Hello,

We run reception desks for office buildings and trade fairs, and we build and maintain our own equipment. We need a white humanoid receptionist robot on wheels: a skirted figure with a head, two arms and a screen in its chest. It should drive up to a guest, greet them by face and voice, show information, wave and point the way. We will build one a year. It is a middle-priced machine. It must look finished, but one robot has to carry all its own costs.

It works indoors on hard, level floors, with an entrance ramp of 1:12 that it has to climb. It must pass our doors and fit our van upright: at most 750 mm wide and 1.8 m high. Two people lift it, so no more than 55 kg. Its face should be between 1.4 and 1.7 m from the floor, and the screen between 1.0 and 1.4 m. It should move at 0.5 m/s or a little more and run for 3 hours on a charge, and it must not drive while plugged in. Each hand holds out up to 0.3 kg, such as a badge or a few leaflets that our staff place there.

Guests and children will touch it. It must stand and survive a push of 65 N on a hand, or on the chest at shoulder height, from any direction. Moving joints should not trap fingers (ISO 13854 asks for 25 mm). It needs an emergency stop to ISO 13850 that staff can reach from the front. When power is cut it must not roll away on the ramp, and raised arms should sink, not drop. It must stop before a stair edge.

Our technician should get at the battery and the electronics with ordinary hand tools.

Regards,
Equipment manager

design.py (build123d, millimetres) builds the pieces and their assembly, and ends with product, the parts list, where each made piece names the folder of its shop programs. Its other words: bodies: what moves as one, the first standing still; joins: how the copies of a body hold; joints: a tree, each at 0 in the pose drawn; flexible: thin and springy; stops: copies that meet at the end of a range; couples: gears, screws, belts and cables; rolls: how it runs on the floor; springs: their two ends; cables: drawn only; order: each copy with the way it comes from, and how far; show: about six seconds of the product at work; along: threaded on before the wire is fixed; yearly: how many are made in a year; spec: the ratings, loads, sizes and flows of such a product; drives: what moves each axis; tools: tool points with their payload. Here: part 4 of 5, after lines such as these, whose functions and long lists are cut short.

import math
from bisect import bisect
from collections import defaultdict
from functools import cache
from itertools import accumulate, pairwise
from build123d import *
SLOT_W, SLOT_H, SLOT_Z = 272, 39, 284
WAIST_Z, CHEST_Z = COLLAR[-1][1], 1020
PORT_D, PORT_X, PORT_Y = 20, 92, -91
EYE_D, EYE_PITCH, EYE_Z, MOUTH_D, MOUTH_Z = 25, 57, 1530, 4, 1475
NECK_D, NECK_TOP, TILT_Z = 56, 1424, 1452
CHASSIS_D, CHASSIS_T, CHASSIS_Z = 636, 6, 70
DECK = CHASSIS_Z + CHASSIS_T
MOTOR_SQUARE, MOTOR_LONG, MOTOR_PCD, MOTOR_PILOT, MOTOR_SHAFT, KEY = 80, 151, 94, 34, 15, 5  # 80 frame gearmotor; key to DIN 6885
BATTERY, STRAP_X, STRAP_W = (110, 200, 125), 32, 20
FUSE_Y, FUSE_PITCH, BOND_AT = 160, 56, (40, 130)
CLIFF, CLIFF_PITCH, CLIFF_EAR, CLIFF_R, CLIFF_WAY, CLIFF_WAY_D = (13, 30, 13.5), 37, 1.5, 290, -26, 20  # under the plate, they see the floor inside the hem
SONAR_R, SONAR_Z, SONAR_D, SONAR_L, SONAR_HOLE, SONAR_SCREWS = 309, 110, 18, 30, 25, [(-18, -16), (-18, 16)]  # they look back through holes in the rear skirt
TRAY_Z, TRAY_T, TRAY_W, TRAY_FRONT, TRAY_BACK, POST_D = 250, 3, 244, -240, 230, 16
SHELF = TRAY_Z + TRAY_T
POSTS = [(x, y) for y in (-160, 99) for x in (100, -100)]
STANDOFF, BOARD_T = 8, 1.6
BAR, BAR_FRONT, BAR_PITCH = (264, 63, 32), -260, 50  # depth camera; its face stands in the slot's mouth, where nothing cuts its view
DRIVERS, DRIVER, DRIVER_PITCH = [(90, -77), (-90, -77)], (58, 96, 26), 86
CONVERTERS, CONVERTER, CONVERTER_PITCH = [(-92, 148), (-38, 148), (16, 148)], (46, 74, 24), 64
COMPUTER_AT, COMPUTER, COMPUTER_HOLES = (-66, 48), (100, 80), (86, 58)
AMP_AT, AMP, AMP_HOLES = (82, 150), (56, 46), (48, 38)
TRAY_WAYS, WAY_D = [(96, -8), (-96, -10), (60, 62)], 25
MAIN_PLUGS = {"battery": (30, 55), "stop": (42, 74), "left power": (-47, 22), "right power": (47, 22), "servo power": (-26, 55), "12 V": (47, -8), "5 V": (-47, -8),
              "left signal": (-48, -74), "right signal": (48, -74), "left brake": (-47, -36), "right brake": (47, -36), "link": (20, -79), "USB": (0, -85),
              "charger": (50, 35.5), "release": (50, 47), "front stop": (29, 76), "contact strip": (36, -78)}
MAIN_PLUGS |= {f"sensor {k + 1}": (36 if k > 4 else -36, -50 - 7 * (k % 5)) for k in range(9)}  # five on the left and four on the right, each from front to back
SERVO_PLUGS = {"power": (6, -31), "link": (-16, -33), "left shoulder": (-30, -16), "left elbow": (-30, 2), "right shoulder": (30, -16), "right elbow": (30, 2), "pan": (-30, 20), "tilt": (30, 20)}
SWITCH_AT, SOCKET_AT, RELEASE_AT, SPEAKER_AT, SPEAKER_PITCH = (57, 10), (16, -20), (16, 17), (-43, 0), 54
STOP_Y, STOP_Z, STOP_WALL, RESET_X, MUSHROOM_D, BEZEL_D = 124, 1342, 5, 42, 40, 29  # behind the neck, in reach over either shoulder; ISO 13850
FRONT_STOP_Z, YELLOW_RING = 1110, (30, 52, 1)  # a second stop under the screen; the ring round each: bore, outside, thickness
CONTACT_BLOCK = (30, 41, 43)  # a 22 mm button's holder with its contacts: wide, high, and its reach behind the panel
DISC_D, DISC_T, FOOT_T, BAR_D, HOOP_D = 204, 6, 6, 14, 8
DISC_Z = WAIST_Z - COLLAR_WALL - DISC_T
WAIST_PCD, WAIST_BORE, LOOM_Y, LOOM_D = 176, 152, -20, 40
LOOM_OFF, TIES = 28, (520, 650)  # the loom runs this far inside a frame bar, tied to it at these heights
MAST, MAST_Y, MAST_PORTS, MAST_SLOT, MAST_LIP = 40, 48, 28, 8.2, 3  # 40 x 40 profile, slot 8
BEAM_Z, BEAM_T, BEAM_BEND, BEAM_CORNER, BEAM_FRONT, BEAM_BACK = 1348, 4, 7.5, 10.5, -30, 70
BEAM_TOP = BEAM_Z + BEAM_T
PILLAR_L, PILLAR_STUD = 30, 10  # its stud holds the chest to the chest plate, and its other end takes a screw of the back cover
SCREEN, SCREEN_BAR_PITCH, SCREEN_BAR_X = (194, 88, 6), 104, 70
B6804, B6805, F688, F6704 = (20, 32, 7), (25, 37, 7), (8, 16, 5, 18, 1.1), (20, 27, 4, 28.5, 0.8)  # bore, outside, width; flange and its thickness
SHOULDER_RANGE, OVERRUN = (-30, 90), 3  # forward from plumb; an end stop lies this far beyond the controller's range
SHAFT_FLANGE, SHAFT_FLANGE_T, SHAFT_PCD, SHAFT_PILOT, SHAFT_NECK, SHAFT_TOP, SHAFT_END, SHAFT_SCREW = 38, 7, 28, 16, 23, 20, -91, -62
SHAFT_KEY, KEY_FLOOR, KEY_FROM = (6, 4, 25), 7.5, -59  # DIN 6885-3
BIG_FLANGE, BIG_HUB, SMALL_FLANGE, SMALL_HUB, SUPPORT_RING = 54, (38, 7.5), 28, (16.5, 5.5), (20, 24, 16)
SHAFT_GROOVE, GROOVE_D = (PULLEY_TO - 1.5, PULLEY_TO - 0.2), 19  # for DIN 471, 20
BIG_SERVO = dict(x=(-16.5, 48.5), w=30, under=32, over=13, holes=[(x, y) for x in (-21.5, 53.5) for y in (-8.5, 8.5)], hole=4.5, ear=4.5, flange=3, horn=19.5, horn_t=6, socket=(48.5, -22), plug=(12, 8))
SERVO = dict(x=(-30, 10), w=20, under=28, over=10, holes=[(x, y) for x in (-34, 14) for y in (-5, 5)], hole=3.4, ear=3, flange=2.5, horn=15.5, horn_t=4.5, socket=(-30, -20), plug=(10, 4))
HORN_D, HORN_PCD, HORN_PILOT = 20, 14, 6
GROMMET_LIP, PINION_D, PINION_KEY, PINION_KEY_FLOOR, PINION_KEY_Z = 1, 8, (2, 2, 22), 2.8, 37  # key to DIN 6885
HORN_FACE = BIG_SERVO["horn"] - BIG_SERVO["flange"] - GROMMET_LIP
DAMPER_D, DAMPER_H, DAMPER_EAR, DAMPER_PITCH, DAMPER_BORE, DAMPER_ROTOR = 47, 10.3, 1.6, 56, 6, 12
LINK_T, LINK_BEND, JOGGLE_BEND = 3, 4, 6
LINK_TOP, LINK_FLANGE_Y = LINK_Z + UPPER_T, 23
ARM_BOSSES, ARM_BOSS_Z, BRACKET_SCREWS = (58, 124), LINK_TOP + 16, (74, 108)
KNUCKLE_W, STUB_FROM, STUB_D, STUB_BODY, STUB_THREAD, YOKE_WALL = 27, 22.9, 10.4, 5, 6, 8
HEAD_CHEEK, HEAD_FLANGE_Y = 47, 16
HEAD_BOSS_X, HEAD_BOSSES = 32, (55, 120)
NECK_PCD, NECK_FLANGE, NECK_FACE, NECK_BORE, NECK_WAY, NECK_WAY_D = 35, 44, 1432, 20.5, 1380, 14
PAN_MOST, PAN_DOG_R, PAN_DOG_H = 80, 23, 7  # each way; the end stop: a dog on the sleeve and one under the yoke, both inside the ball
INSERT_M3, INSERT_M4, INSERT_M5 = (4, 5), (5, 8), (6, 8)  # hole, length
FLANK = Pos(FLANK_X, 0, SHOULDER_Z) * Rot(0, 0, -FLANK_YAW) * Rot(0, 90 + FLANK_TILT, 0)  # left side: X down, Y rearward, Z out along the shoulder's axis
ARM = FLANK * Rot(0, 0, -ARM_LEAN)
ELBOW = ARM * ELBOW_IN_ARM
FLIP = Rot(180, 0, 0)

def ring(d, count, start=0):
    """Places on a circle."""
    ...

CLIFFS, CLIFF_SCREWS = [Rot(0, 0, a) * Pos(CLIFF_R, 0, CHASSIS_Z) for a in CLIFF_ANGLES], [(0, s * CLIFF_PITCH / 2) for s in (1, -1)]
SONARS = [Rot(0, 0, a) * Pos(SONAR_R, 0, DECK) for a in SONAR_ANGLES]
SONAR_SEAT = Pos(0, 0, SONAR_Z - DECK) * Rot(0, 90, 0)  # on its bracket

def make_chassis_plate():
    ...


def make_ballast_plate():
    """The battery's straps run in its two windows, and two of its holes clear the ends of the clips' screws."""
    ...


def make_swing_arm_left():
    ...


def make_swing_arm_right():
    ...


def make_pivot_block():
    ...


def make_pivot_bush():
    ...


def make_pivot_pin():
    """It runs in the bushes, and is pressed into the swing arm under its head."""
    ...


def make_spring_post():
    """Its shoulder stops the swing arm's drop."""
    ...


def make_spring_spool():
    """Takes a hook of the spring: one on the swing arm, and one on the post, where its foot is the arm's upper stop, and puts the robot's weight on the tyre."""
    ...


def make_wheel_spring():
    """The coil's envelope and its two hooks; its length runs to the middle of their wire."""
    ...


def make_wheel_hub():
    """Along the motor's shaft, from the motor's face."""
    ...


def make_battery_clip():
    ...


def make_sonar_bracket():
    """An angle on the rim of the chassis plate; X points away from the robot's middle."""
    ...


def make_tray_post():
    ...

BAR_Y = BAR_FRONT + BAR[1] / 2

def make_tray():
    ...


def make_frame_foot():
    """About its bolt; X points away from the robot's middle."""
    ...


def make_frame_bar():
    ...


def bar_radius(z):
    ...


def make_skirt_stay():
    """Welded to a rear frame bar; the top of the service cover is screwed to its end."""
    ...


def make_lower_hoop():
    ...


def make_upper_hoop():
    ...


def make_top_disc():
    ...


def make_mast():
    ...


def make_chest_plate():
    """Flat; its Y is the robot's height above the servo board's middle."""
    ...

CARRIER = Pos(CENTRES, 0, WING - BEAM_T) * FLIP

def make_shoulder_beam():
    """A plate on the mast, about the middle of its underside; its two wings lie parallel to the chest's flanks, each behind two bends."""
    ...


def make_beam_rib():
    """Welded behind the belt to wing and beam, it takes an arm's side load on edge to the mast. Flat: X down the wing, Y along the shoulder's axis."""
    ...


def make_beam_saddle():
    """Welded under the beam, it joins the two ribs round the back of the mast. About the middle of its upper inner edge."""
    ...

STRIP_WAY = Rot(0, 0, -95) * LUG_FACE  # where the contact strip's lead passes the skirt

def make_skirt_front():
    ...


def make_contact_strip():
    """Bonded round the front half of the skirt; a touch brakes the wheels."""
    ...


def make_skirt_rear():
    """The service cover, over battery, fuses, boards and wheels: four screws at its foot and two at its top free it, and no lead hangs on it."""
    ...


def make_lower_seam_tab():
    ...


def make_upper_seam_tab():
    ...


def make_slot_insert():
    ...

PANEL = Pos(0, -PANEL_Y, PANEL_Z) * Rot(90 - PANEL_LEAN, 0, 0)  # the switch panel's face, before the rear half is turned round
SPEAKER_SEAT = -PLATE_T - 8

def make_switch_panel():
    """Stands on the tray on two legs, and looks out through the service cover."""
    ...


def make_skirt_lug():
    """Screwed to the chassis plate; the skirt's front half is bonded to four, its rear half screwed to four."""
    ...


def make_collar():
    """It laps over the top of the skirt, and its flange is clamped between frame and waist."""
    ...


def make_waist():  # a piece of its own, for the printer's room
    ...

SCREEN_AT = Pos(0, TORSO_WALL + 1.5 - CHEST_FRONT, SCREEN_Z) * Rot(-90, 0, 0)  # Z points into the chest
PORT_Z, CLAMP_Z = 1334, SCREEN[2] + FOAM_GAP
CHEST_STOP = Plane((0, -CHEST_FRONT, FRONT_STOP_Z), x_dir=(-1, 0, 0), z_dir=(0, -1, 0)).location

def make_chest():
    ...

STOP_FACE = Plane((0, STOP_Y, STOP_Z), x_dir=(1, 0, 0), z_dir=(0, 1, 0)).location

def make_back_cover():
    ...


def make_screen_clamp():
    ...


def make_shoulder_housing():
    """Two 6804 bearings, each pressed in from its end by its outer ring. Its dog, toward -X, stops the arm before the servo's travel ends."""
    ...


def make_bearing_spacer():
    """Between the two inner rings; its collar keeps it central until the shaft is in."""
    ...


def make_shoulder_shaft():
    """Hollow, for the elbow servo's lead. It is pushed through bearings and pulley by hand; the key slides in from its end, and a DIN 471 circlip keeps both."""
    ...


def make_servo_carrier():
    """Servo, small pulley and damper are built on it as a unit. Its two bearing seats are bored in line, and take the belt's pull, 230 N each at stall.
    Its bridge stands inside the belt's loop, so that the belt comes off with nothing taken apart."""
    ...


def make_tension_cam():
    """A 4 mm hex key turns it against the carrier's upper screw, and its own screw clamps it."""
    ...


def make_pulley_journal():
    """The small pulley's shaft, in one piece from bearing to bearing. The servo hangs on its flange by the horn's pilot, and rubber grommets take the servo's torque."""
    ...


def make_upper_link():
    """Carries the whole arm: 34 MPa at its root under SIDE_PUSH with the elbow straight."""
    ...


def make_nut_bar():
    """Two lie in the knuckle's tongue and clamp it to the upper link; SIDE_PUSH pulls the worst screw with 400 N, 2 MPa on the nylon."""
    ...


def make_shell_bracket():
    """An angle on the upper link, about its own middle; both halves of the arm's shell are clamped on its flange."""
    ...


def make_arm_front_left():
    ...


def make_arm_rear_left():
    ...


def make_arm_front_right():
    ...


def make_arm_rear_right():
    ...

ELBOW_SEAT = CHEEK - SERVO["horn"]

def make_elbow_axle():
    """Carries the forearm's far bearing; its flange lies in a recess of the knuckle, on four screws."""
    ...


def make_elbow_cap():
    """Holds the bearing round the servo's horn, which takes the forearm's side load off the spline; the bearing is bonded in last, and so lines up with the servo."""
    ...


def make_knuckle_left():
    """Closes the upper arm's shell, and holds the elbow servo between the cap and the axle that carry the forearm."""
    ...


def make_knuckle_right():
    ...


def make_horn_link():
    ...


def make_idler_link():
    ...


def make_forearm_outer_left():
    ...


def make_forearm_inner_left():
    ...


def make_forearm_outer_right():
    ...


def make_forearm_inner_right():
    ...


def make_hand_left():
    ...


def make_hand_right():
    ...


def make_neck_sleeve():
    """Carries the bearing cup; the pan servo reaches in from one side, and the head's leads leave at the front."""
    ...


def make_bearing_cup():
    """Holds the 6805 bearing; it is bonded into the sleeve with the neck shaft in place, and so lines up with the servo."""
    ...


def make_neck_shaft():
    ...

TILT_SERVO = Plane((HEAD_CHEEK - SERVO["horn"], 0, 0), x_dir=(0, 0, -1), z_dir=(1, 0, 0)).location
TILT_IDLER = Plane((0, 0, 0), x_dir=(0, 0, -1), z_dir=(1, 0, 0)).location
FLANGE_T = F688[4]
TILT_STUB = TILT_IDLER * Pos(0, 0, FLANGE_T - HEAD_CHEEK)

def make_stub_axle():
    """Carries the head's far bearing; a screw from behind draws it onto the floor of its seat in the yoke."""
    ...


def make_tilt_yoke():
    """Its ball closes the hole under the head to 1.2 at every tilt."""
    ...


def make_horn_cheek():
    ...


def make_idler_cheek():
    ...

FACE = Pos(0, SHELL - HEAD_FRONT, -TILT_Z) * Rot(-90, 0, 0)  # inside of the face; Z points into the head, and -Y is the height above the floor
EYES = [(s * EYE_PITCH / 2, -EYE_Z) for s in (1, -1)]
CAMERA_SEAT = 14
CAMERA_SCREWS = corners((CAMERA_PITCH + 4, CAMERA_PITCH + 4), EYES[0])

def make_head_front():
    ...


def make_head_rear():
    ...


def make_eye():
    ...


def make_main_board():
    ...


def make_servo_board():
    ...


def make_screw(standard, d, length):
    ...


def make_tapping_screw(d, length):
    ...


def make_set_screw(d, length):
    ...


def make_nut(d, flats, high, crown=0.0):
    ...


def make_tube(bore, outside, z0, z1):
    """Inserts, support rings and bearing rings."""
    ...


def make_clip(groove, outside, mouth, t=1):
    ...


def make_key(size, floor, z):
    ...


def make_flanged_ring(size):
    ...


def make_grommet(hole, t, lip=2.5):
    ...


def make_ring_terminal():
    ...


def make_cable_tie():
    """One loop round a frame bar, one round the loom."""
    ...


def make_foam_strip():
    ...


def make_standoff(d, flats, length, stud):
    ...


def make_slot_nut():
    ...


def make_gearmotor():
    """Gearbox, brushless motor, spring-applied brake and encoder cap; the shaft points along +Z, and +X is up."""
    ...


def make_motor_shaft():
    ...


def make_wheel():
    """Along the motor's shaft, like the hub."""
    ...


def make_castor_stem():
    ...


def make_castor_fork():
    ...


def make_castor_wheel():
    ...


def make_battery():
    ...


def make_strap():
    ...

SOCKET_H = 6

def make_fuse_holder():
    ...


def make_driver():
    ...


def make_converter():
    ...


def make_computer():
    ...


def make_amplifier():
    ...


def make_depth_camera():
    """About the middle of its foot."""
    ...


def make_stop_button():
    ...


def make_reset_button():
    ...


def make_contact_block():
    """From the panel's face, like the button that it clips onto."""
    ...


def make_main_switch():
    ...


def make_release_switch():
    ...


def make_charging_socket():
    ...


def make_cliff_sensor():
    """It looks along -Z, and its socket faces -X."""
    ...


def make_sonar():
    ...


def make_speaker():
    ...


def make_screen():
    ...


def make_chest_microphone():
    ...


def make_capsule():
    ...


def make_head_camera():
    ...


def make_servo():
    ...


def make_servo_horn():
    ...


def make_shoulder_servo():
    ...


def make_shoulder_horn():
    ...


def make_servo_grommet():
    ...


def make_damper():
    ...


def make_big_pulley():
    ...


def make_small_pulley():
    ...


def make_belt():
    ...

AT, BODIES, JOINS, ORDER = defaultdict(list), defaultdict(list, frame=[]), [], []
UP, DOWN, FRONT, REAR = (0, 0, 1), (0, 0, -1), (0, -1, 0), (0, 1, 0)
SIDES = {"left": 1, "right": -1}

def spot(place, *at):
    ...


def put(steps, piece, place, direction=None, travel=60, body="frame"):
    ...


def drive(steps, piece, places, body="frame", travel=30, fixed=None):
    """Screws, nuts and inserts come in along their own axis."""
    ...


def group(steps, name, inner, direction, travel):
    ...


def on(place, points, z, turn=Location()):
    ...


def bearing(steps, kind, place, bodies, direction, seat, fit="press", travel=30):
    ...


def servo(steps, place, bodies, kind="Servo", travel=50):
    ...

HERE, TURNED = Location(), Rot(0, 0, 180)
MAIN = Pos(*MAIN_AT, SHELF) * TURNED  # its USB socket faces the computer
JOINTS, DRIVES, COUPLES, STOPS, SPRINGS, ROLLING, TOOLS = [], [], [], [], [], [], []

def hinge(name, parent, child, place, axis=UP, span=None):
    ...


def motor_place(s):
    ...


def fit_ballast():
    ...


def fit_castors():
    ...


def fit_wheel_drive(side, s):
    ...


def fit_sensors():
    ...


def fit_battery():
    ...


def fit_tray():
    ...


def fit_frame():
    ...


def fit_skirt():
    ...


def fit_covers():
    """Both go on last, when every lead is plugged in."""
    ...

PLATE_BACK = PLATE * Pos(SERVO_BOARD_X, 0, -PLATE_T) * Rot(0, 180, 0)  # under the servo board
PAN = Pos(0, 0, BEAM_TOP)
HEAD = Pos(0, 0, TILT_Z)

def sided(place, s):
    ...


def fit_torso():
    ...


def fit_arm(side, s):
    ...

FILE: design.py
def fit_head():
    yoke = put(ORDER, "Tilt yoke", HEAD, UP, 40, "neck")
    STOPS.extend({"joint": "neck pan", "at": s * (PAN_MOST + OVERRUN), "between": [yoke, "Neck sleeve-1"]} for s in (-1, 1))
    drive(ORDER, "Screw M3x10", on(HERE, ring(NECK_PCD, 3, 180), NECK_FACE + 5), "neck")
    axle = put(ORDER, "Stub axle", HEAD * TILT_STUB, (-1, 0, 0), 20, "neck")
    drive(ORDER, "Button screw M4x8", [HEAD * TILT_STUB * Pos(0, 0, YOKE_WALL + 0.5)], "neck")
    seat = HEAD * TILT_SERVO
    unit = servo(ORDER, seat, ("neck", "head"))
    drive(ORDER, "Tapping screw 2.9", on(seat, SERVO["holes"], SERVO["flange"]), "neck")
    put(ORDER, "Horn cheek", HEAD, (1, 0, 0), 40, "head")
    drive(ORDER, "Button screw M3x6", on(seat, ring(HORN_PCD, 4, 45), SERVO["horn"] + LINK_T), "head")
    steps = []
    ring_ = bearing(steps, "F688", HEAD * TILT_IDLER * FLIP * Pos(0, 0, HEAD_CHEEK - FLANGE_T), ("head", "neck"), (1, 0, 0), put(steps, "Idler cheek", HEAD, body="head"))
    JOINS.append([ring_, axle, "press"])
    group(ORDER, "idler cheek", steps, (-1, 0, 0), 40)
    steps, face = [], HEAD * FACE
    places = [HEAD * Pos(s * HEAD_BOSS_X, HEAD_FLANGE_Y, z) * Rot(-90, 0, 0) for s in (1, -1) for z in HEAD_BOSSES]
    front = put(steps, "Head front", HEAD, body="head")
    drive(steps, "Insert M3", places, "head", fixed=(front, "press"))
    drive(steps, "Eye", on(face, EYES, -1.3), "head", 120, (front, "glue"))
    drive(steps, "Microphone", on(face, [(0, -MOUTH_Z)], 0), "head", 120, (front, "glue"))
    drive(steps, "Head camera", on(face, EYES[:1], CAMERA_SEAT), "head", 120)
    drive(steps, "Tapping screw 2.2", on(face, CAMERA_SCREWS, CAMERA_SEAT + BOARD_T), "head")
    group(ORDER, "face", steps, FRONT, 120)
    put(ORDER, "Head rear", HEAD, REAR, 100, "head")
    drive(ORDER, "Screw M3x12", [place * Pos(0, 0, LINK_T + 3) for place in places], "head", 50)
    hinge("neck tilt", "neck", "head", HEAD, (1, 0, 0), (-20, 20))
    DRIVES.append({"joint": "neck tilt", "by": unit, "rated": 1.4, "peak": 3.4, "speed": 60})


put(ORDER, "Chassis plate", Pos(0, 0, CHASSIS_Z))
fit_ballast()
for side_, s_ in SIDES.items():
    fit_wheel_drive(side_, s_)
fit_castors()
fit_sensors()
fit_battery()
fit_tray()
fit_frame()
fit_skirt()
fit_torso()
for side_, s_ in SIDES.items():
    fit_arm(side_, s_)
fit_head()
fit_covers()

# ================================================================ cables
# Rails
#   25.6 V, 30 A    battery, fuse, main switch, main board; the charging socket goes to the battery's own fused charging port
#   25.6 V, cut     main board's drive relay (30 A): two wheel drivers (3.8 A, 7.6 A peak each) and the 7.4 V converter (6 A peak), a 10 A fuse each;
#                   first a second relay charges the rail through a resistor and a resettable fuse, for 0.5 s at most
#   7.4 V, 20 A     converter (current-limited) to the servo board, 2 x 2.5 mm2; from there each lead has its own fuse:
#                   two shoulder servos (5 A stall; 5 A fuse, 0.75 mm2, JST VH), two elbow and two neck servos (2.5 A stall; 3 A fuse, 0.34 mm2, JST EH)
#   12 V, 5 A       converter, behind the main board's 5 A fuse: depth camera (1 A) and amplifier (1 A)
#   5 V, 10 A       converter, behind the same fuse: computer and its fan (3 A); by USB the screen, the head camera and the microphones
# Drivers and inputs
#   wheel motors with Hall sensors and encoders: a wheel driver each, by one hybrid cable; speed, direction, brake and pulses go to the main board's controller
#   wheel brakes: springs close them, 10 N m at each wheel against 1.9 on a 1:12 ramp; a relay on the main board lifts them only while it drives, 0.25 A each.
#     To wheel it by hand, the release switch lifts them and cuts the drives; with a flat battery, the levers under the rear skirt do
#   cliff sensors and sonars: a three-core lead each to the main board's controller, which stops the wheels at a drop of 30, and won't back toward what is nearer than 300.
#     They see the floor 95 beyond the outer castors; it stops within 25 from 0.15 m/s, its limit near people and furniture and wherever the depth camera hasn't seen the floor
#   contact strip: a two-core lead to the main board's controller, which brakes the wheels at a touch
#   charging socket: the plug opens its contact, which lies in series with the stop button, and so no drive runs on the cord
#   servos: the servo board, a three-core lead each with a plug at both ends; its data core runs both ways. They wake limp: the controller reads each angle and starts from there,
#     at a set speed and under a torque limit, above which a joint yields to a hand; a serial link joins the two boards, and USB the main board and the computer
#   stop and reset buttons: the main board's holding relay, by a three-core lead from the back and a two-core lead from the chest's front, with both stops in series;
#     either stop cuts wheels and servos and brakes the wheels, the computer stays on,
#     and after a stop or a switch-on the drives stay dead until reset is pressed
#   depth camera, screen, head camera: computer; mouth microphone: head camera; chest microphones: the screen's hub; speaker: amplifier, whose sound chip is on the computer's USB
# The leads' own plugs are left undrawn, and each ends in its socket
CABLES = []
RED, DARK, GREY = "red rubber", "black rubber", "grey rubber"  # red is a single core; grey cables are for signals only, black ones for power and all the rest


def cable(d, finish, *points):
    """Points are on the frame, or (body, point)."""
    points = [p if isinstance(p[0], str) else ("frame", p) for p in points]
    at = [Vector(*p) for _, p in points]
    runs = [(b - a).normalized() for a, b in pairwise(at)]
    ways = [runs[0], *((a + b).normalized() for a, b in pairwise(runs)), runs[-1]]
    CABLES.append({"d": d, "finish": finish, "through": [[body, [round(v, 2) for v in p], [round(v, 3) for v in w]] for (body, _), p, w in zip(points, at, ways)]})


def arch(a, b, height):
    """From one socket up to a height, across, and down into another."""
    a, b = Vector(*a), Vector(*b)
    flat = Vector(b.X - a.X, b.Y - a.Y, 0)
    r = min(flat.length / 2, 22)
    run, top = flat.normalized() * r, lambda p, drop=0: Vector(p.X, p.Y, height - drop)
    over = [top(a) + run, top(b) - run] if flat.length > 2 * r + 10 else [top((a + b) / 2)]
    return [tuple(p) for p in (a, top(a, r) + run * 0.1, *over, top(b, r) - run * 0.1, b)]


def main_plug(name, dx=0, dy=0, up=0):
    return spot(MAIN, MAIN_PLUGS[name][0] + dx, MAIN_PLUGS[name][1] + dy, STANDOFF + BOARD_T + up)


def servo_plug(name, out=0, dx=0, dy=0):
    return spot(PLATE_BACK, SERVO_PLUGS[name][0] + dx, SERVO_PLUGS[name][1] + dy, STANDOFF + BOARD_T + out)


def into_servo(place, size):
    """The last stretch of a lead, straight into the socket in the servo's end."""
    x, z = size["socket"]
    return [spot(place, x + out * math.copysign(1, x), 0, z) for out in (7, -4)]


def socket(at, size, end, dx=0):
    """On a driver or converter; end is -1 at the front, 1 at the rear."""
    return at[0] + dx, at[1] + end * (size[1] / 2 - 16), SHELF + size[2] + SOCKET_H


def module(at, x, y, z):
    return at[0] + x, at[1] + y, SHELF + STANDOFF + z


def behind_panel(at, depth, dx=0, dy=0):
    return spot(TURNED * PANEL, at[0] + dx, at[1] + dy, -depth)


def loom(dx, dy):
    """Up the inside of a frame bar, through the top disc, and up the front of the mast."""
    along = [(-r + dx, -r + dy, z) for z in (440, TIES[0] - 25, TIES[1] + 15, 740) for r in [(bar_radius(z) - LOOM_OFF) / math.sqrt(2)]]
    return [*along, (dx - 6, LOOM_Y + dy - 4, DISC_Z - 40), (dx, LOOM_Y + dy, DISC_Z), (dx, LOOM_Y + dy, DISC_Z + 60), (dx, LOOM_Y + dy, CHEST_Z)]


def lay_cables():
    (x, y), rear, z = TRAY_WAYS[2], BATTERY[1] / 2 + 10, DECK + 103
    riser = lambda dx, dy: [(x + dx + 4, y + dy + 50, TRAY_Z - 34), (x + dx + 1, y + dy + 12, TRAY_Z - 24), (x + dx, y + dy, TRAY_Z - 4), (x + dx, y + dy, SHELF + 22)]
    switch = lambda dx: [behind_panel(SWITCH_AT, depth, dx) for depth in (62, 34)]
    cable(5, RED, (-10, rear, z), (-10, rear + 20, z - 2), (-12, FUSE_Y - 6, z - 28), (-14, FUSE_Y, DECK + 45), (-14, FUSE_Y, DECK + 22))
    cable(5, RED, (14, FUSE_Y, DECK + 22), (14, FUSE_Y, DECK + 50), (52, 150, 185), *riser(4, 3), (48, 72, 345), (0, 100, 372), (-42, 132, 358), *switch(-5))
    cable(5, RED, *switch(5)[::-1], (-58, 120, 348), (-14, 20, 328), (-25, -120, 322), main_plug("battery", -3.6, -3, 34), main_plug("battery", -3.6))
    cable(5, DARK, (0, rear, z), (0, rear + 20, z + 2), (24, 146, 198), (52, 134, 210), *riser(-4, 3), (48, 44, 304), (-22, -116, 310), main_plug("battery", 3.6, -2, 24), main_plug("battery", 3.6))
    cable(2.5, DARK, (-3, rear, z - 3), (-3, rear + 12, z - 6), (16, rear + 26, z - 40), (BOND_AT[0] - 6.5, BOND_AT[1], DECK + 32), (BOND_AT[0] - 6.5, BOND_AT[1], DECK + 9.4))  # bonds the chassis to the battery's minus
    cable(4, DARK, (10, rear, z), (10, rear + 16, z - 2), (30, 138, 184), (54, 124, 200), *riser(0, -4), (50, 78, 322), (-6, 136, 330), *(behind_panel(SOCKET_AT, depth) for depth in (58, 34)))
    cable(3, GREY, main_plug("charger"), main_plug("charger", up=34), (-50, -84, 332), (-40, 40, 352), (-26, 118, 340), *(behind_panel(SOCKET_AT, depth, 0, 6) for depth in (58, 34)))
    cable(4, GREY, main_plug("release"), main_plug("release", up=40), (-46, -92, 344), (-30, 40, 384), *(behind_panel(RELEASE_AT, CONTACT_BLOCK[2] + STOP_WALL + out) for out in (30, 0)))
    button = lambda x: [spot(STOP_FACE, x, CONTACT_BLOCK[1] / 2 + drop, -40) for drop in (0, 10)]
    cable(4, GREY, *button(-8), (-16, 84, 1270), (-28, 70, 1200), (-27, 46, 1070), (-26, 18, 1015), (-12, -4, 975),
          *loom(-6, 6)[-2::-1], (-66, -120, 372), main_plug("stop", 0, 0, 44), main_plug("stop"))
    cable(3, GREY, *button(4), spot(STOP_FACE, RESET_X / 2 - 3, 42, -40), *button(RESET_X - 10)[::-1])
    cable(3, GREY, *(spot(CHEST_STOP, -10, CONTACT_BLOCK[1] / 2 + drop, -40) for drop in (0, 10)), *loom(7, -7)[::-1], (-50, -134, 372), main_plug("front stop", 0, 0, 44), main_plug("front stop"))
    for name, at, height in zip(("5 V", "servo power", "12 V"), CONVERTERS, (330, 338, 346)):
        cable(6, DARK, *arch(main_plug(name), socket(at, CONVERTER, -1), height))
    cable(4, DARK, *arch(socket(CONVERTERS[0], CONVERTER, 1, -12), module(COMPUTER_AT, -4, 35, 12), 312))
    cable(3, DARK, *arch(socket(CONVERTERS[2], CONVERTER, 1, 10), module(AMP_AT, -10, 19, 12), 310))
    camera = lambda x: [(x, BAR_Y + BAR[1] / 2 + 26, SLOT_Z + 30), (x, BAR_Y + BAR[1] / 2 + 14, SLOT_Z + 14), (x, BAR_Y + BAR[1] / 2, SLOT_Z + 10)]
    out = socket(CONVERTERS[2], CONVERTER, 1, -4)
    cable(3, DARK, out, (*out[:2], 300), (out[0], out[1] - 20, 350), (16, -60, 352), *camera(14))
    usb = lambda x, z=0: [module(COMPUTER_AT, x, -31 + z, height) for height in (17, 45)]
    cable(4, DARK, *usb(29, -4), (-34, -10, 334), (-22, -80, 340), *camera(-16))
    cable(4, GREY, *usb(29, 4), (-20, 40, 322), main_plug("USB", 0, -58, 42), main_plug("USB", 0, -44, 16), main_plug("USB", 0, -22, 8), main_plug("USB", 0, 0, 8))
    cable(3, GREY, *arch(usb(10, 4)[0], module(AMP_AT, -8, -19, 12), 356))
    out = module(AMP_AT, 10, 19, 12)
    cable(3, DARK, out, (*out[:2], 292), (80, 148, 318), *(behind_panel(SPEAKER_AT, depth - SPEAKER_SEAT, 0, -8) for depth in (46, 26)))
    for (side, s), at, (x, y) in zip(SIDES.items(), DRIVERS, TRAY_WAYS):
        cable(6, DARK, *arch(main_plug(f"{side} power"), socket(at, DRIVER, 1, -6 * s), 312))
        cable(4, GREY, *arch(main_plug(f"{side} signal"), socket(at, DRIVER, -1), 310))
        motor = lambda top, along: [(f"{side} swing arm", spot(motor_place(s), top + up, 0, along)) for up in (24, 0)]
        cable(6, DARK, *arch(socket(at, DRIVER, 1, 14 * s), (x, y, TRAY_Z - 4), 316), (x + 16 * s, y + 14, 200), *motor(48, -94))
        brake, *ways = [(x + s * dx, y + dy, TRAY_Z - 4) for dx, dy in ring(12, 6, 180)]
        cable(3, DARK, *arch(main_plug(f"{side} brake"), brake, 326), (x - 4 * s, y + 18, 195), *motor(36, -114))
        cliffs = [[spot(place, *p) for p in ((CLIFF_WAY - 7, 0, 32), (CLIFF_WAY - 1, 0, 12), (CLIFF_WAY - 1, 0, 1), (CLIFF_WAY + 7, 0, -8), (-CLIFF[0] / 2 - 3, 0, -9))] for place in CLIFFS]
        sonars = [[spot(place * SONAR_SEAT, 0, 0, -SONAR_L - out) for out in (20, 0)] for place in SONARS]
        ends = sorted((end for end in cliffs + sonars if (end[0][0] > -1) == (s > 0)), key=lambda end: end[0][1])
        for k, (through, end) in enumerate(zip(ways, ends)):  # under the tray, down one of its posts, and over the chassis plate
            fore = math.copysign(1, end[0][1])
            post, lane = POSTS[0][1] + 20 * k if fore < 0 else POSTS[-1][1], s * (POSTS[0][0] + 11 + 3 * k)
            cable(2.5, GREY, *arch(main_plug(f"sensor {k + (1 if s > 0 else 6)}"), through, 322 - 3 * k), (through[0] + 3 * s, through[1] + 16 * fore, 226), (lane, post - 30 * fore, 228), (lane, post, 195),
                  (lane, post + 3 * fore, 150), *end)
    # the contact strip's lead takes the last free way on the right side, and passes its tray post on the inside
    cable(2.5, GREY, *arch(main_plug("contact strip"), ways[-1], 307), (-85, 0, 238), (-80, -20, 230), (-86, -130, 228), (-88, -160, 195), (-88, -164, 150),
          spot(STRIP_WAY, -22, 0, -45), spot(STRIP_WAY, 0, 0, -12), spot(STRIP_WAY, 0, 0, 0))
    out = socket(CONVERTERS[1], CONVERTER, 1, 8)
    cable(8, DARK, out, (*out[:2], 306), (-34, 140, 366), (-80, -60, 385), *loom(0, 0)[:-1], (28, 14, 975), servo_plug("power", 24, 23, -28), servo_plug("power", 24, 10, -1), servo_plug("power"))
    cable(3, GREY, main_plug("link"), main_plug("link", up=40), (-70, -70, 378), *loom(7, 0)[:-1], (50, 10, 975), servo_plug("link", 22, 4, -40), servo_plug("link", 18, 0, -6), servo_plug("link"))
    screen = lambda x, y=22: [spot(SCREEN_AT, x, y + drop, sum(SCREEN[2:]) + 10 + out_) for drop, out_ in ((60, 36), (6, 18), (0, 0))]
    cable(5, DARK, *usb(-28), (-102, -50, 365), *loom(-7, 0), *screen(-16))
    cable(4, DARK, *usb(-9), (-88, -50, 358), *loom(0, -7), *screen(4))
    for s in (1, -1):
        cable(3, DARK, (s * PORT_X, PORT_Y, PORT_Z - 8), (s * PORT_X, PORT_Y, PORT_Z - 24), (s * PORT_X, PORT_Y + 4, PORT_Z - 40), (s * 70, -74, 1268), *screen(s * 40, -20)[1:])
    # both leads to the head hang in a bow in the chest: the neck draws up 15 mm at the ends of its pan
    neck = lambda x: [(x, -42, BEAM_Z - 20), (x, -39, BEAM_TOP + 3), (x, -27, BEAM_TOP + 14), ("neck", (x, -11, NECK_WAY)), ("neck", (x, -2, NECK_WAY + 18)), ("neck", (x - 2, 0, NECK_FACE))]
    face = HEAD * FACE * Pos(*EYES[0], CAMERA_SEAT)
    cable(3, DARK, *usb(10, -4), (-76, -50, 350), *loom(-6, -7), (-4, -30, 1100), (-30, -70, 1200), (-10, -28, 1280), *neck(-2), ("neck", (-12, -10, TILT_Z + 8)), ("head", (-2, -24, TILT_Z + 56)), ("head", spot(face, -6, 7, 24)), ("head", spot(face, 0, 5, 7)))
    for dx, colour in ((-1, DARK), (1, RED)):
        cable(1.2, colour, *(("head", p) for p in (spot(HEAD * FACE, dx, -MOUTH_Z, 6), spot(HEAD * FACE, dx, -MOUTH_Z - 3, 18), spot(face, dx - 20, 10, 16), spot(face, dx - 11, 1, 10), spot(face, dx - 10, 0, BOARD_T))))
    cable(3, DARK, servo_plug("tilt"), servo_plug("tilt", 16, 0, 5), (31, 50, 1178), (30, 26, 1196), (16, -50, 1236), (8, -36, 1285), *neck(2),
          *(("neck", p) for p in ((-8, 3, TILT_Z), (-10, 3, TILT_Z + 34), (0, 2, TILT_Z + 47), *into_servo(HEAD * TILT_SERVO, SERVO))))
    cable(3, DARK, servo_plug("pan"), servo_plug("pan", 18, 3, 4), (62, 64, 1168), (40, 50, 1188), (32, 18, 1203), (0, 2, 1240), (-22, 0, 1290), (-42, 0, 1320), *into_servo(PAN, SERVO))
    behind_mast = lambda z: [(14, MAST_Y + MAST / 2 + 9, z), (-18, MAST_Y + MAST / 2 + 8, z + 8)]
    for side, s in SIDES.items():
        flank_, arm, upper = sided(FLANK, s), sided(ARM, s), f"{side} upper arm"
        seat, (end, z) = flank_ * CARRIER * Pos(0, 0, HORN_FACE - BIG_SERVO["horn"]), BIG_SERVO["socket"]
        plug = f"{side} shoulder"
        run = [servo_plug(plug, 14, -3, 3), servo_plug(plug, 12, -16, 14), (106, 20, 1130)] if s > 0 else [servo_plug(plug, 26), *behind_mast(1108), (-80, 36, 1126)]
        cable(4, DARK, servo_plug(plug), *run, spot(seat, end + 30, 0, z), *into_servo(seat, BIG_SERVO))
        plug = f"{side} elbow"
        run = [servo_plug(plug, 24, 3, 6), (60, 74, 1190)] if s > 0 else [servo_plug(plug, 26, 0, 4), *behind_mast(1150), (-38, 64, 1205)]
        inside = [(0, 0, SHAFT_END - 12), (0, 0, SHAFT_END), (0, 0, LINK_TOP), (8, 0, 44), (36, 0, 55), (ARM_BOSSES[1], -10, 55), (143, -25, 50), (160, -29, 32), (175, -25, 15), (186, -10, 10.5), (197, 1, 10.5)]
        cable(3, DARK, servo_plug(plug), *run, (s * 36, 58, 1260), (s * 33, 46, 1305), (s * 41, 29, 1323),
              *((upper, spot(arm, x, s * y, z)) for x, y, z in inside), *((upper, p) for p in into_servo(sided(ELBOW, s) * Pos(0, 0, ELBOW_SEAT), SERVO)))


lay_cables()

# ================================================================ what the pieces are
AL6061, AL5052, STEEL, S355 = "aluminium 6061-T6", "aluminium 5052-H32", "mild steel S235", "structural steel S355"
WHITE, BLACK = "#eef0f4 paint", "black plastic"
CASTOR = "swivel castor 50 mm with M10 stem, 40 kg"
GEARMOTOR = "brushless gear motor 24 V 60 W, 3000 rpm, 50:1, 450 N radial load, with Hall sensors, encoder, and a spring-applied 0.2 N m brake 24 V 6 W with release lever"
DAMPER = "one-way rotary disc damper 47 mm, 2 N m at 20 rpm, for a hardened 6 mm shaft; a clockwise and an anticlockwise one"
SERVO_60 = "serial bus servo 7.4 V, 60 kg cm, 270 degrees, metal gears, with angle, current and heat read-back, and disc horn"
SERVO_35 = "standard-size serial bus servo 7.4 V, 35 kg cm, metal gears, with angle, current and heat read-back, and disc horn"
FLANGED, THIN_FLANGED = "flanged ball bearing F688ZZ 8 x 16 x 5", "flanged ball bearing F6704ZZ 20 x 27 x 4"
PITCH = {3: 0.5, 4: 0.7, 5: 0.8, 6: 1, 8: 1.25, 10: 1.5}


def made(folder, material, finish):
    return {"folder": folder, "material": material, "finish": finish}


def unit(name, grams, finish, material="plastic", **more):
    return {"bought": name, "grams": grams, "finish": finish, "material": material, **more}


def thread(d, start, end, male=False, pitch=None):
    return {"male": male, "d": d, "pitch": pitch or PITCH[d], "from": list(start), "to": list(end)}


def tapped(d, places, z0, z1):
    return [thread(d, (x, y, z0), (x, y, z1)) for x, y in places]


BARREL = [thread(22, (0, 0, 0), (0, 0, -14), True, 1)]

if __name__ == "__main__":
    assembly = Compound(children=[
        *[place * make_chassis_plate() for place in AT["Chassis plate"]],  # Chassis plate
        *[place * make_ballast_plate() for place in AT["Ballast plate"]],  # Ballast plate
        *[place * make_swing_arm_left() for place in AT["Swing arm left"]],  # Swing arm left
        *[place * make_swing_arm_right() for place in AT["Swing arm right"]],  # Swing arm right
        *[place * make_pivot_block() for place in AT["Pivot block"]],  # Pivot block
        *[place * make_pivot_bush() for place in AT["Pivot bush"]],  # Pivot bush
        *[place * make_pivot_pin() for place in AT["Pivot pin"]],  # Pivot pin
        *[place * make_spring_post() for place in AT["Spring post"]],  # Spring post
        *[place * make_spring_spool() for place in AT["Spring spool"]],  # Spring spool
        *[place * make_wheel_spring() for place in AT["Wheel spring"]],  # Wheel spring
        *[place * make_wheel_hub() for place in AT["Wheel hub"]],  # Wheel hub
        *[place * make_battery_clip() for place in AT["Battery clip"]],  # Battery clip
        *[place * make_sonar_bracket() for place in AT["Sonar bracket"]],  # Sonar bracket
        *[place * make_tray_post() for place in AT["Tray post"]],  # Tray post
        *[place * make_tray() for place in AT["Tray"]],  # Tray
        *[place * make_frame_foot() for place in AT["Frame foot"]],  # Frame foot
        *[place * make_frame_bar() for place in AT["Frame bar"]],  # Frame bar
        *[place * make_skirt_stay() for place in AT["Skirt stay"]],  # Skirt stay
        *[place * make_lower_hoop() for place in AT["Lower hoop"]],  # Lower hoop
        *[place * make_upper_hoop() for place in AT["Upper hoop"]],  # Upper hoop
        *[place * make_top_disc() for place in AT["Top disc"]],  # Top disc
        *[place * make_mast() for place in AT["Mast"]],  # Mast
        *[place * make_chest_plate() for place in AT["Chest plate"]],  # Chest plate
        *[place * make_shoulder_beam() for place in AT["Shoulder beam"]],  # Shoulder beam
        *[place * make_beam_rib() for place in AT["Beam rib"]],  # Beam rib
        *[place * make_beam_saddle() for place in AT["Beam saddle"]],  # Beam saddle
        *[place * make_skirt_front() for place in AT["Skirt front"]],  # Skirt front
        *[place * make_skirt_rear() for place in AT["Skirt rear"]],  # Skirt rear
        *[place * make_slot_insert() for place in AT["Slot insert"]],  # Slot insert
        *[place * make_switch_panel() for place in AT["Switch panel"]],  # Switch panel
        *[place * make_skirt_lug() for place in AT["Skirt lug"]],  # Skirt lug
        *[place * make_lower_seam_tab() for place in AT["Lower seam tab"]],  # Lower seam tab
        *[place * make_upper_seam_tab() for place in AT["Upper seam tab"]],  # Upper seam tab
        *[place * make_collar() for place in AT["Collar"]],  # Collar
        *[place * make_waist() for place in AT["Waist"]],  # Waist
        *[place * make_chest() for place in AT["Chest"]],  # Chest
        *[place * make_back_cover() for place in AT["Back cover"]],  # Back cover
        *[place * make_screen_clamp() for place in AT["Screen clamp"]],  # Screen clamp
        *[place * make_shoulder_housing() for place in AT["Shoulder housing"]],  # Shoulder housing
        *[place * make_bearing_spacer() for place in AT["Bearing spacer"]],  # Bearing spacer
        *[place * make_shoulder_shaft() for place in AT["Shoulder shaft"]],  # Shoulder shaft
        *[place * make_servo_carrier() for place in AT["Servo carrier"]],  # Servo carrier
        *[place * make_tension_cam() for place in AT["Tension cam"]],  # Tension cam
        *[place * make_pulley_journal() for place in AT["Pulley journal"]],  # Pulley journal
        *[place * make_elbow_axle() for place in AT["Elbow axle"]],  # Elbow axle
        *[place * make_elbow_cap() for place in AT["Elbow cap"]],  # Elbow cap
        *[place * make_stub_axle() for place in AT["Stub axle"]],  # Stub axle
        *[place * make_nut_bar() for place in AT["Nut bar"]],  # Nut bar
        *[place * make_upper_link() for place in AT["Upper link"]],  # Upper link
        *[place * make_shell_bracket() for place in AT["Shell bracket"]],  # Shell bracket
        *[place * make_horn_link() for place in AT["Horn link"]],  # Horn link
        *[place * make_idler_link() for place in AT["Idler link"]],  # Idler link
        *[place * make_arm_front_left() for place in AT["Arm front left"]],  # Arm front left
        *[place * make_arm_front_right() for place in AT["Arm front right"]],  # Arm front right
        *[place * make_arm_rear_left() for place in AT["Arm rear left"]],  # Arm rear left
        *[place * make_arm_rear_right() for place in AT["Arm rear right"]],  # Arm rear right
        *[place * make_knuckle_left() for place in AT["Knuckle left"]],  # Knuckle left
        *[place * make_knuckle_right() for place in AT["Knuckle right"]],  # Knuckle right
        *[place * make_forearm_outer_left() for place in AT["Forearm outer left"]],  # Forearm outer left
        *[place * make_forearm_outer_right() for place in AT["Forearm outer right"]],  # Forearm outer right
        *[place * make_forearm_inner_left() for place in AT["Forearm inner left"]],  # Forearm inner left
        *[place * make_forearm_inner_right() for place in AT["Forearm inner right"]],  # Forearm inner right
        *[place * make_hand_left() for place in AT["Hand left"]],  # Hand left
        *[place * make_hand_right() for place in AT["Hand right"]],  # Hand right
        *[place * make_neck_sleeve() for place in AT["Neck sleeve"]],  # Neck sleeve
        *[place * make_bearing_cup() for place in AT["Bearing cup"]],  # Bearing cup
        *[place * make_neck_shaft() for place in AT["Neck shaft"]],  # Neck shaft
        *[place * make_tilt_yoke() for place in AT["Tilt yoke"]],  # Tilt yoke
        *[place * make_horn_cheek() for place in AT["Horn cheek"]],  # Horn cheek
        *[place * make_idler_cheek() for place in AT["Idler cheek"]],  # Idler cheek
        *[place * make_head_front() for place in AT["Head front"]],  # Head front
        *[place * make_head_rear() for place in AT["Head rear"]],  # Head rear
        *[place * make_eye() for place in AT["Eye"]],  # Eye
        *[place * make_main_board() for place in AT["Main board"]],  # Main board
        *[place * make_servo_board() for place in AT["Servo board"]],  # Servo board
        *[place * make_castor_stem() for place in AT["Castor stem"]],  # Castor stem
        *[place * make_castor_fork() for place in AT["Castor fork"]],  # Castor fork
        *[place * make_castor_wheel() for place in AT["Castor wheel"]],  # Castor wheel
        *[place * make_gearmotor() for place in AT["Gearmotor"]],  # Gearmotor
        *[place * make_motor_shaft() for place in AT["Motor shaft"]],  # Motor shaft
        *[place * make_wheel() for place in AT["Wheel"]],  # Wheel
        *[place * make_battery() for place in AT["Battery"]],  # Battery
        *[place * make_strap() for place in AT["Battery strap"]],  # Battery strap
        *[place * make_fuse_holder() for place in AT["Fuse holder"]],  # Fuse holder
        *[place * make_ring_terminal() for place in AT["Ring terminal"]],  # Ring terminal
        *[place * make_cable_tie() for place in AT["Cable tie"]],  # Cable tie
        *[place * make_foam_strip() for place in AT["Foam strip"]],  # Foam strip
        *[place * make_tube(*SUPPORT_RING[:2], -SUPPORT_RING[2], 0) for place in AT["Support ring"]],  # Support ring
        *[place * make_grommet(WAY_D, TRAY_T) for place in AT["Grommet"]],  # Grommet
        *[place * make_grommet(LOOM_D, DISC_T) for place in AT["Loom grommet"]],  # Loom grommet
        *[place * make_grommet(CLIFF_WAY_D, CHASSIS_T, 1) for place in AT["Small grommet"]],  # Small grommet
        *[place * make_contact_strip() for place in AT["Contact strip"]],  # Contact strip
        *[place * make_tube(*YELLOW_RING[:2], 0, YELLOW_RING[2]) for place in AT["Yellow ring"]],  # Yellow ring
        *[place * make_cliff_sensor() for place in AT["Cliff sensor"]],  # Cliff sensor
        *[place * make_sonar() for place in AT["Sonar"]],  # Sonar
        *[place * make_nut(SONAR_D, 24, 4) for place in AT["Sonar nut"]],  # Sonar nut
        *[place * make_depth_camera() for place in AT["Depth camera"]],  # Depth camera
        *[place * make_driver() for place in AT["Wheel driver"]],  # Wheel driver
        *[place * make_converter() for place in AT["Converter 5 V"]],  # Converter 5 V
        *[place * make_converter() for place in AT["Converter 7.4 V"]],  # Converter 7.4 V
        *[place * make_converter() for place in AT["Converter 12 V"]],  # Converter 12 V
        *[place * make_computer() for place in AT["Computer"]],  # Computer
        *[place * make_amplifier() for place in AT["Amplifier"]],  # Amplifier
        *[place * make_standoff(3, 5, STANDOFF, 5) for place in AT["Standoff"]],  # Standoff
        *[place * make_standoff(4, 7, PILLAR_L, PILLAR_STUD) for place in AT["Chest pillar"]],  # Chest pillar
        *[place * make_stop_button() for place in AT["Stop button"]],  # Stop button
        *[place * make_reset_button() for place in AT["Reset button"]],  # Reset button
        *[place * make_release_switch() for place in AT["Release switch"]],  # Release switch
        *[place * make_contact_block() for place in AT["Contact block"]],  # Contact block
        *[place * make_main_switch() for place in AT["Main switch"]],  # Main switch
        *[place * make_charging_socket() for place in AT["Charging socket"]],  # Charging socket
        *[place * make_nut(22, 26, 4) for place in AT["Panel nut"]],  # Panel nut
        *[place * make_speaker() for place in AT["Speaker"]],  # Speaker
        *[place * make_slot_nut() for place in AT["Slot nut"]],  # Slot nut
        *[place * make_screen() for place in AT["Screen"]],  # Screen
        *[place * make_chest_microphone() for place in AT["Chest microphone"]],  # Chest microphone
        *[place * make_capsule() for place in AT["Microphone"]],  # Microphone
        *[place * make_head_camera() for place in AT["Head camera"]],  # Head camera
        *[place * make_shoulder_servo() for place in AT["Shoulder servo"]],  # Shoulder servo
        *[place * make_shoulder_horn() for place in AT["Shoulder servo horn"]],  # Shoulder servo horn
        *[place * make_servo() for place in AT["Servo"]],  # Servo
        *[place * make_servo_horn() for place in AT["Servo horn"]],  # Servo horn
        *[place * make_big_pulley() for place in AT["Big pulley"]],  # Big pulley
        *[place * make_small_pulley() for place in AT["Small pulley"]],  # Small pulley
        *[place * make_belt() for place in AT["Belt"]],  # Belt
        *[place * make_key(SHAFT_KEY, KEY_FLOOR, KEY_FROM - SHAFT_KEY[2] / 2) for place in AT["Key"]],  # Key
        *[place * make_key(PINION_KEY, PINION_KEY_FLOOR, PINION_KEY_Z) for place in AT["Small key"]],  # Small key
        *[place * make_servo_grommet() for place in AT["Servo grommet"]],  # Servo grommet
        *[place * make_damper() for place in AT["Damper"]],  # Damper

        *[place * make_tube(DAMPER_BORE, DAMPER_ROTOR, 0.5, DAMPER_H) for place in AT["Damper rotor"]],  # Damper rotor
        *[place * make_clip(GROOVE_D, 24.5, 3, 1.2) for place in AT["Circlip"]],  # Circlip
        *[place * make_clip(8, 16, 6.6) for place in AT["E-clip"]],  # E-clip
        *[place * make_tube(24.4, 32, 0, 7) for place in AT["6804 outer ring"]],  # 6804 outer ring
        *[place * make_tube(20, 23.8, 0, 7) for place in AT["6804 inner ring"]],  # 6804 inner ring
        *[place * make_tube(29.4, 37, 0, 7) for place in AT["6805 outer ring"]],  # 6805 outer ring
        *[place * make_tube(25, 28.8, 0, 7) for place in AT["6805 inner ring"]],  # 6805 inner ring
        *[place * make_flanged_ring(F688) for place in AT["F688 outer ring"]],  # F688 outer ring
        *[place * make_tube(8, 10.6, 0, 5) for place in AT["F688 inner ring"]],  # F688 inner ring
        *[place * make_flanged_ring(F6704) for place in AT["F6704 outer ring"]],  # F6704 outer ring
        *[place * make_tube(20, 22.6, 0, 4) for place in AT["F6704 inner ring"]],  # F6704 inner ring
        *[place * make_nut(8, 13, 6.8, 2.4) for place in AT["Lock nut M8"]],  # Lock nut M8
        *[place * make_nut(10, 16, 8.4, 3) for place in AT["Lock nut M10"]],  # Lock nut M10
        *[place * make_tube(3, INSERT_M3[0], -INSERT_M3[1], 0) for place in AT["Insert M3"]],  # Insert M3
        *[place * make_tube(4, INSERT_M4[0], -INSERT_M4[1], 0) for place in AT["Insert M4"]],  # Insert M4
        *[place * make_tube(5, INSERT_M5[0], -INSERT_M5[1], 0) for place in AT["Insert M5"]],  # Insert M5
        *[place * make_tapping_screw(2.9, 9.5) for place in AT["Tapping screw 2.9"]],  # Tapping screw 2.9
        *[place * make_tapping_screw(2.2, 6.5) for place in AT["Tapping screw 2.2"]],  # Tapping screw 2.2
        *[place * make_screw("ISO7380", 3, 6) for place in AT["Button screw M3x6"]],  # Button screw M3x6
        *[place * make_screw("ISO7380", 3, 8) for place in AT["Button screw M3x8"]],  # Button screw M3x8
        *[place * make_screw("ISO7380", 3, 12) for place in AT["Button screw M3x12"]],  # Button screw M3x12
        *[place * make_screw("ISO7380", 4, 6) for place in AT["Button screw M4x6"]],  # Button screw M4x6
        *[place * make_screw("ISO7380", 4, 8) for place in AT["Button screw M4x8"]],  # Button screw M4x8
        *[place * make_screw("ISO7380", 4, 10) for place in AT["Button screw M4x10"]],  # Button screw M4x10
        *[place * make_screw("ISO7380", 4, 30) for place in AT["Button screw M4x30"]],  # Button screw M4x30
        *[place * make_screw("ISO7380", 5, 8) for place in AT["Button screw M5x8"]],  # Button screw M5x8
        *[place * make_screw("ISO7380", 5, 12) for place in AT["Button screw M5x12"]],  # Button screw M5x12
        *[place * make_screw("ISO7380", 6, 12) for place in AT["Button screw M6x12"]],  # Button screw M6x12
        *[place * make_screw("ISO7380", 6, 16) for place in AT["Button screw M6x16"]],  # Button screw M6x16
        *[place * make_screw("ISO4762", 3, 10) for place in AT["Screw M3x10"]],  # Screw M3x10
        *[place * make_screw("ISO4762", 3, 12) for place in AT["Screw M3x12"]],  # Screw M3x12
        *[place * make_screw("ISO4762", 3, 16) for place in AT["Screw M3x16"]],  # Screw M3x16
        *[place * make_screw("ISO4762", 4, 12) for place in AT["Screw M4x12"]],  # Screw M4x12
        *[place * make_screw("ISO4762", 4, 18) for place in AT["Screw M4x18"]],  # Screw M4x18
        *[place * make_screw("ISO4762", 5, 12) for place in AT["Screw M5x12"]],  # Screw M5x12
        *[place * make_screw("ISO4762", 5, 14) for place in AT["Screw M5x14"]],  # Screw M5x14
        *[place * make_screw("ISO4762", 5, 16) for place in AT["Screw M5x16"]],  # Screw M5x16
        *[place * make_screw("ISO4762", 5, 30) for place in AT["Screw M5x30"]],  # Screw M5x30
        *[place * make_screw("ISO4762", 6, 16) for place in AT["Screw M6x16"]],  # Screw M6x16
        *[place * make_screw("ISO4762", 8, 25) for place in AT["Screw M8x25"]],  # Screw M8x25
        *[place * make_set_screw(3, 4) for place in AT["Set screw M3x4"]],  # Set screw M3x4
        *[place * make_set_screw(4, 6) for place in AT["Set screw M4x6"]],  # Set screw M4x6
        *[place * make_set_screw(5, 8) for place in AT["Set screw M5x8"]],  # Set screw M5x8
    ])

product = {
    "name": "Humanoid reception robot",
    "yearly": 1,
    "pieces": {
        "Chassis plate": made("chassis_plate", AL6061, "aluminium"),
        "Ballast plate": made("ballast_plate", STEEL, "black paint"),
        "Swing arm left": made("swing_arm_left", STEEL, "black paint"),
        "Swing arm right": made("swing_arm_right", STEEL, "black paint"),
        "Pivot block": made("pivot_block", AL6061, "aluminium"),
        "Pivot bush": made("pivot_bush", "phosphor bronze", "bronze"),
        "Pivot pin": made("pivot_pin", "stainless steel 303", "stainless steel"),
        "Spring post": made("spring_post", "stainless steel 303", "stainless steel"),
        "Spring spool": made("spring_spool", "stainless steel 303", "stainless steel"),
        "Wheel spring": made("wheel_spring", "spring steel", "blackened steel"),
        "Wheel hub": made("wheel_hub", AL6061, "aluminium"),
        "Battery clip": made("battery_clip", STEEL, "zinc steel"),
        "Sonar bracket": made("sonar_bracket", STEEL, "zinc steel"),
        "Tray post": made("tray_post", AL6061, "aluminium"),
        "Tray": made("tray", "stainless steel 304", "stainless steel"),
        "Frame foot": made("frame_foot", STEEL, "black paint"),
        "Frame bar": made("frame_bar", STEEL, "black paint"),
        "Skirt stay": made("skirt_stay", STEEL, "black paint"),
        "Lower hoop": made("lower_hoop", STEEL, "black paint"),
        "Upper hoop": made("upper_hoop", STEEL, "black paint"),
        "Top disc": made("top_disc", STEEL, "black paint"),
        "Mast": made("mast", "aluminium 6063-T6", "aluminium"),
        "Chest plate": made("chest_plate", AL5052, "aluminium"),
        "Shoulder beam": made("shoulder_beam", S355, "zinc steel"),
        "Beam rib": made("beam_rib", S355, "zinc steel"),
        "Beam saddle": made("beam_saddle", STEEL, "zinc steel"),
        "Skirt front": made("skirt_front", "ABS", WHITE),
        "Skirt rear": made("skirt_rear", "ABS", WHITE),
        "Slot insert": made("slot_insert", "PA12", BLACK),
        "Switch panel": made("switch_panel", "PA12", BLACK),
        "Skirt lug": made("skirt_lug", "ABS", "white plastic"),
        "Lower seam tab": made("lower_seam_tab", "ABS", "white plastic"),
        "Upper seam tab": made("upper_seam_tab", "ABS", "white plastic"),
        "Collar": made("collar", AL5052, "aluminium"),
        "Waist": made("waist", "PETG", WHITE),
        "Chest": made("chest", "PETG", WHITE),
        "Back cover": made("back_cover", "PETG", WHITE),
        "Screen clamp": made("screen_clamp", AL5052, "aluminium"),
        "Shoulder housing": made("shoulder_housing", AL6061, "aluminium"),
        "Bearing spacer": made("bearing_spacer", AL6061, "aluminium"),
        "Shoulder shaft": made("shoulder_shaft", "stainless steel 303", "stainless steel"),
        "Servo carrier": made("servo_carrier", AL6061, "aluminium"),
        "Tension cam": made("tension_cam", S355, "zinc steel"),
        "Pulley journal": made("pulley_journal", "steel C45", "steel"),
        "Elbow axle": made("elbow_axle", "stainless steel 303", "stainless steel"),
        "Elbow cap": made("elbow_cap", "PA12", BLACK),
        "Stub axle": made("stub_axle", "stainless steel 303", "stainless steel"),
        "Nut bar": made("nut_bar", STEEL, "zinc steel"),
        "Upper link": made("upper_link", AL6061, "aluminium"),
        "Shell bracket": made("shell_bracket", AL5052, "aluminium"),
        "Horn link": made("horn_link", S355, "zinc steel"),
        "Idler link": made("idler_link", S355, "zinc steel"),
        "Arm front left": made("arm_front_left", "PA12", WHITE),
        "Arm front right": made("arm_front_right", "PA12", WHITE),
        "Arm rear left": made("arm_rear_left", "PA12", WHITE),
        "Arm rear right": made("arm_rear_right", "PA12", WHITE),
        "Knuckle left": made("knuckle_left", "PA12", BLACK),
        "Knuckle right": made("knuckle_right", "PA12", BLACK),
        "Forearm outer left": made("forearm_outer_left", "PA12", WHITE),
        "Forearm outer right": made("forearm_outer_right", "PA12", WHITE),
        "Forearm inner left": made("forearm_inner_left", "PA12", WHITE),
        "Forearm inner right": made("forearm_inner_right", "PA12", WHITE),
        "Hand left": made("hand_left", "PA12", WHITE),
        "Hand right": made("hand_right", "PA12", WHITE),
        "Neck sleeve": made("neck_sleeve", "PA12", WHITE),
        "Bearing cup": made("bearing_cup", AL6061, "aluminium"),
        "Neck shaft": made("neck_shaft", AL6061, "aluminium"),
        "Tilt yoke": made("tilt_yoke", "PA12", WHITE),
        "Horn cheek": made("horn_cheek", AL5052, "aluminium"),
        "Idler cheek": made("idler_cheek", AL5052, "aluminium"),
        "Head front": made("head_front", "PA12", WHITE),
        "Head rear": made("head_rear", "PA12", WHITE),
        "Eye": made("eye", "acrylic", "#0b0c12 plastic"),  # dark tinted acrylic, which the camera sees through
        "Main board": made("main_board", "FR4", "green"),
        "Servo board": made("servo_board", "FR4", "green"),
        "Castor stem": unit(CASTOR, 70, "zinc steel", "steel", threads=[thread(10, (0, 0, 20), (0, 0, 0), True)]),
        "Castor fork": unit(CASTOR, 70, "zinc steel", "steel"),
        "Castor wheel": unit(CASTOR, 45, "grey rubber"),
        "Gearmotor": unit(GEARMOTOR, 2250, "dark blue paint", "aluminium", threads=tapped(5, ring(MOTOR_PCD, 4, 45), 0, -12)),
        "Motor shaft": unit(GEARMOTOR, 100, "steel", "steel"),
        "Wheel": unit("drive wheel 175 x 40, solid rubber tyre on a nylon centre, bore 32, four holes on 46", 750, "black rubber", "PA6"),
        "Battery": unit("LiFePO4 battery 25.6 V 15 Ah with protection board, thermistor and a fused 5 A charging port, 30 A", 3600, "blue plastic"),
        "Battery strap": unit("webbing strap 20 mm with cam buckle", 30, "black fabric", "fabric"),
        "Fuse holder": unit("MIDI fuse holder with 30 A fuse, 32 V", 45, "black plastic"),
        "Ring terminal": unit("crimp ring terminal M4, 2.5 mm2", 1, "tin", "copper"),
        "Cable tie": unit("double-loop cable tie 4.8 mm", 2, "black plastic", "PA6") | {"flexible": True},
        "Foam strip": unit("self-adhesive foam tape 12 x 3", 0.4, "black foam", "foam"),
        "Support ring": unit("inner ring IR 20 x 24 x 16", 17, "steel", "steel"),
        "Grommet": unit("rubber grommet for a 25 hole", 3, "black rubber", "rubber"),
        "Loom grommet": unit("rubber grommet for a 40 hole", 5, "black rubber", "rubber"),
        "Small grommet": unit("rubber grommet for a 20 hole", 2.5, "black rubber", "rubber"),
        "Contact strip": unit("safety contact strip 40 deep, 50 high, hollow rubber with a two-wire contact, 1.05 m", 850, "black rubber", "rubber"),
        "Yellow ring": unit("self-adhesive yellow ring 52 x 30 x 1 for an emergency stop button", 2, "yellow plastic"),
        "Cliff sensor": unit("infrared distance sensor 40 to 300 mm, analogue, 5 V 12 mA", 4, "black plastic"),
        "Sonar": unit("ultrasonic distance sensor M18, 30 to 2000 mm, 60 degree beam, analogue, 5 V 10 mA", 18, "black plastic", threads=[thread(SONAR_D, (0, 0, 0), (0, 0, -SONAR_L), True, 1)]),
        "Sonar nut": unit("panel nut M18 x 1", 1.2, "black plastic", "PA6", threads=[thread(SONAR_D, (0, 0, 0), (0, 0, 4), pitch=1)]),
        "Depth camera": unit("depth camera bar 264 mm, USB, 12 V 12 W", 560, "black plastic", threads=tapped(4, [(s * BAR_PITCH / 2, 0) for s in (1, -1)], 0, 10)),
        "Wheel driver": unit("brushless motor driver 24 V, 8 A, 15 A peak, with brake and speed output", 190, "black paint", "aluminium"),
        "Converter 5 V": unit("DC-DC converter 24 V to 5 V 10 A", 110, "aluminium", "aluminium"),
        "Converter 7.4 V": unit("DC-DC converter 24 V to 7.4 V 20 A", 130, "aluminium", "aluminium"),
        "Converter 12 V": unit("DC-DC converter 24 V to 12 V 5 A", 100, "aluminium", "aluminium"),
        "Computer": unit("single-board computer with heat sink and fan, 5 V 15 W", 180, "dark grey plastic"),
        "Amplifier": unit("class D amplifier module with USB sound input, 12 V 10 W", 25, "blue plastic"),
        "Standoff": unit("hex standoff M3 x 8, male and female", 1.3, "brass", "brass", threads=[thread(3, (0, 0, 0), (0, 0, -5), True), thread(3, (0, 0, STANDOFF), (0, 0, STANDOFF - 6))]),
        "Chest pillar": unit("hex standoff M4 x 30, male and female", 10, "zinc steel", "steel", threads=[thread(4, (0, 0, 0), (0, 0, -PILLAR_STUD), True), thread(4, (0, 0, PILLAR_L), (0, 0, PILLAR_L - PILLAR_STUD - 1))]),
        "Stop button": unit("emergency stop button 22 mm, latching", 35, "red plastic", threads=BARREL),
        "Reset button": unit("push button 22 mm, momentary", 15, "blue plastic", threads=BARREL),
        "Release switch": unit("selector knob 22 mm, two positions", 20, "yellow plastic", threads=BARREL),
        "Contact block": unit("clip-on holder for a 22 mm button, with a normally closed and a normally open contact block, 24 V 3 A", 28, "dark grey plastic"),
        "Main switch": unit("rotary main switch 22 mm, 32 V 30 A", 50, "dark grey plastic", threads=BARREL),
        "Charging socket": unit("keyed charging socket 22 mm, 29.2 V 5 A, with a separate contact that the plug opens", 25, "chrome", threads=BARREL),
        "Panel nut": unit("panel nut M22 x 1", 6, "chrome", "brass", threads=[thread(22, (0, 0, 0), (0, 0, 4), pitch=1)]),
        "Speaker": unit("loudspeaker 64 mm, 4 ohm 10 W", 140, "black paint"),
        "Slot nut": unit("slot nut M6 for slot 8", 13, "zinc steel", "steel", threads=tapped(6, [(0, 0)], 2, -6.2)),
        "Screen": unit("bar touch screen 8 inch with HDMI controller and USB hub, 5 V 4 W", 230, "#1a1014 plastic"),
        "Chest microphone": unit("USB microphone for a 20 mm hole, 5 V", 6, "black plastic"),
        "Microphone": unit("electret microphone capsule 9.7 mm", 1, "black plastic"),
        "Head camera": unit("USB camera module 1280 x 720 with microphone input, 5 V 1 W", 12, "black plastic"),
        "Shoulder servo": unit(SERVO_60, 150, "red paint", "aluminium"),
        "Shoulder servo horn": unit(SERVO_60, 8, "aluminium", "aluminium", threads=tapped(3, ring(HORN_PCD, 4, 45), BIG_SERVO["horn"], BIG_SERVO["horn"] - BIG_SERVO["horn_t"])),
        "Servo": unit(SERVO_35, 58, "black plastic"),
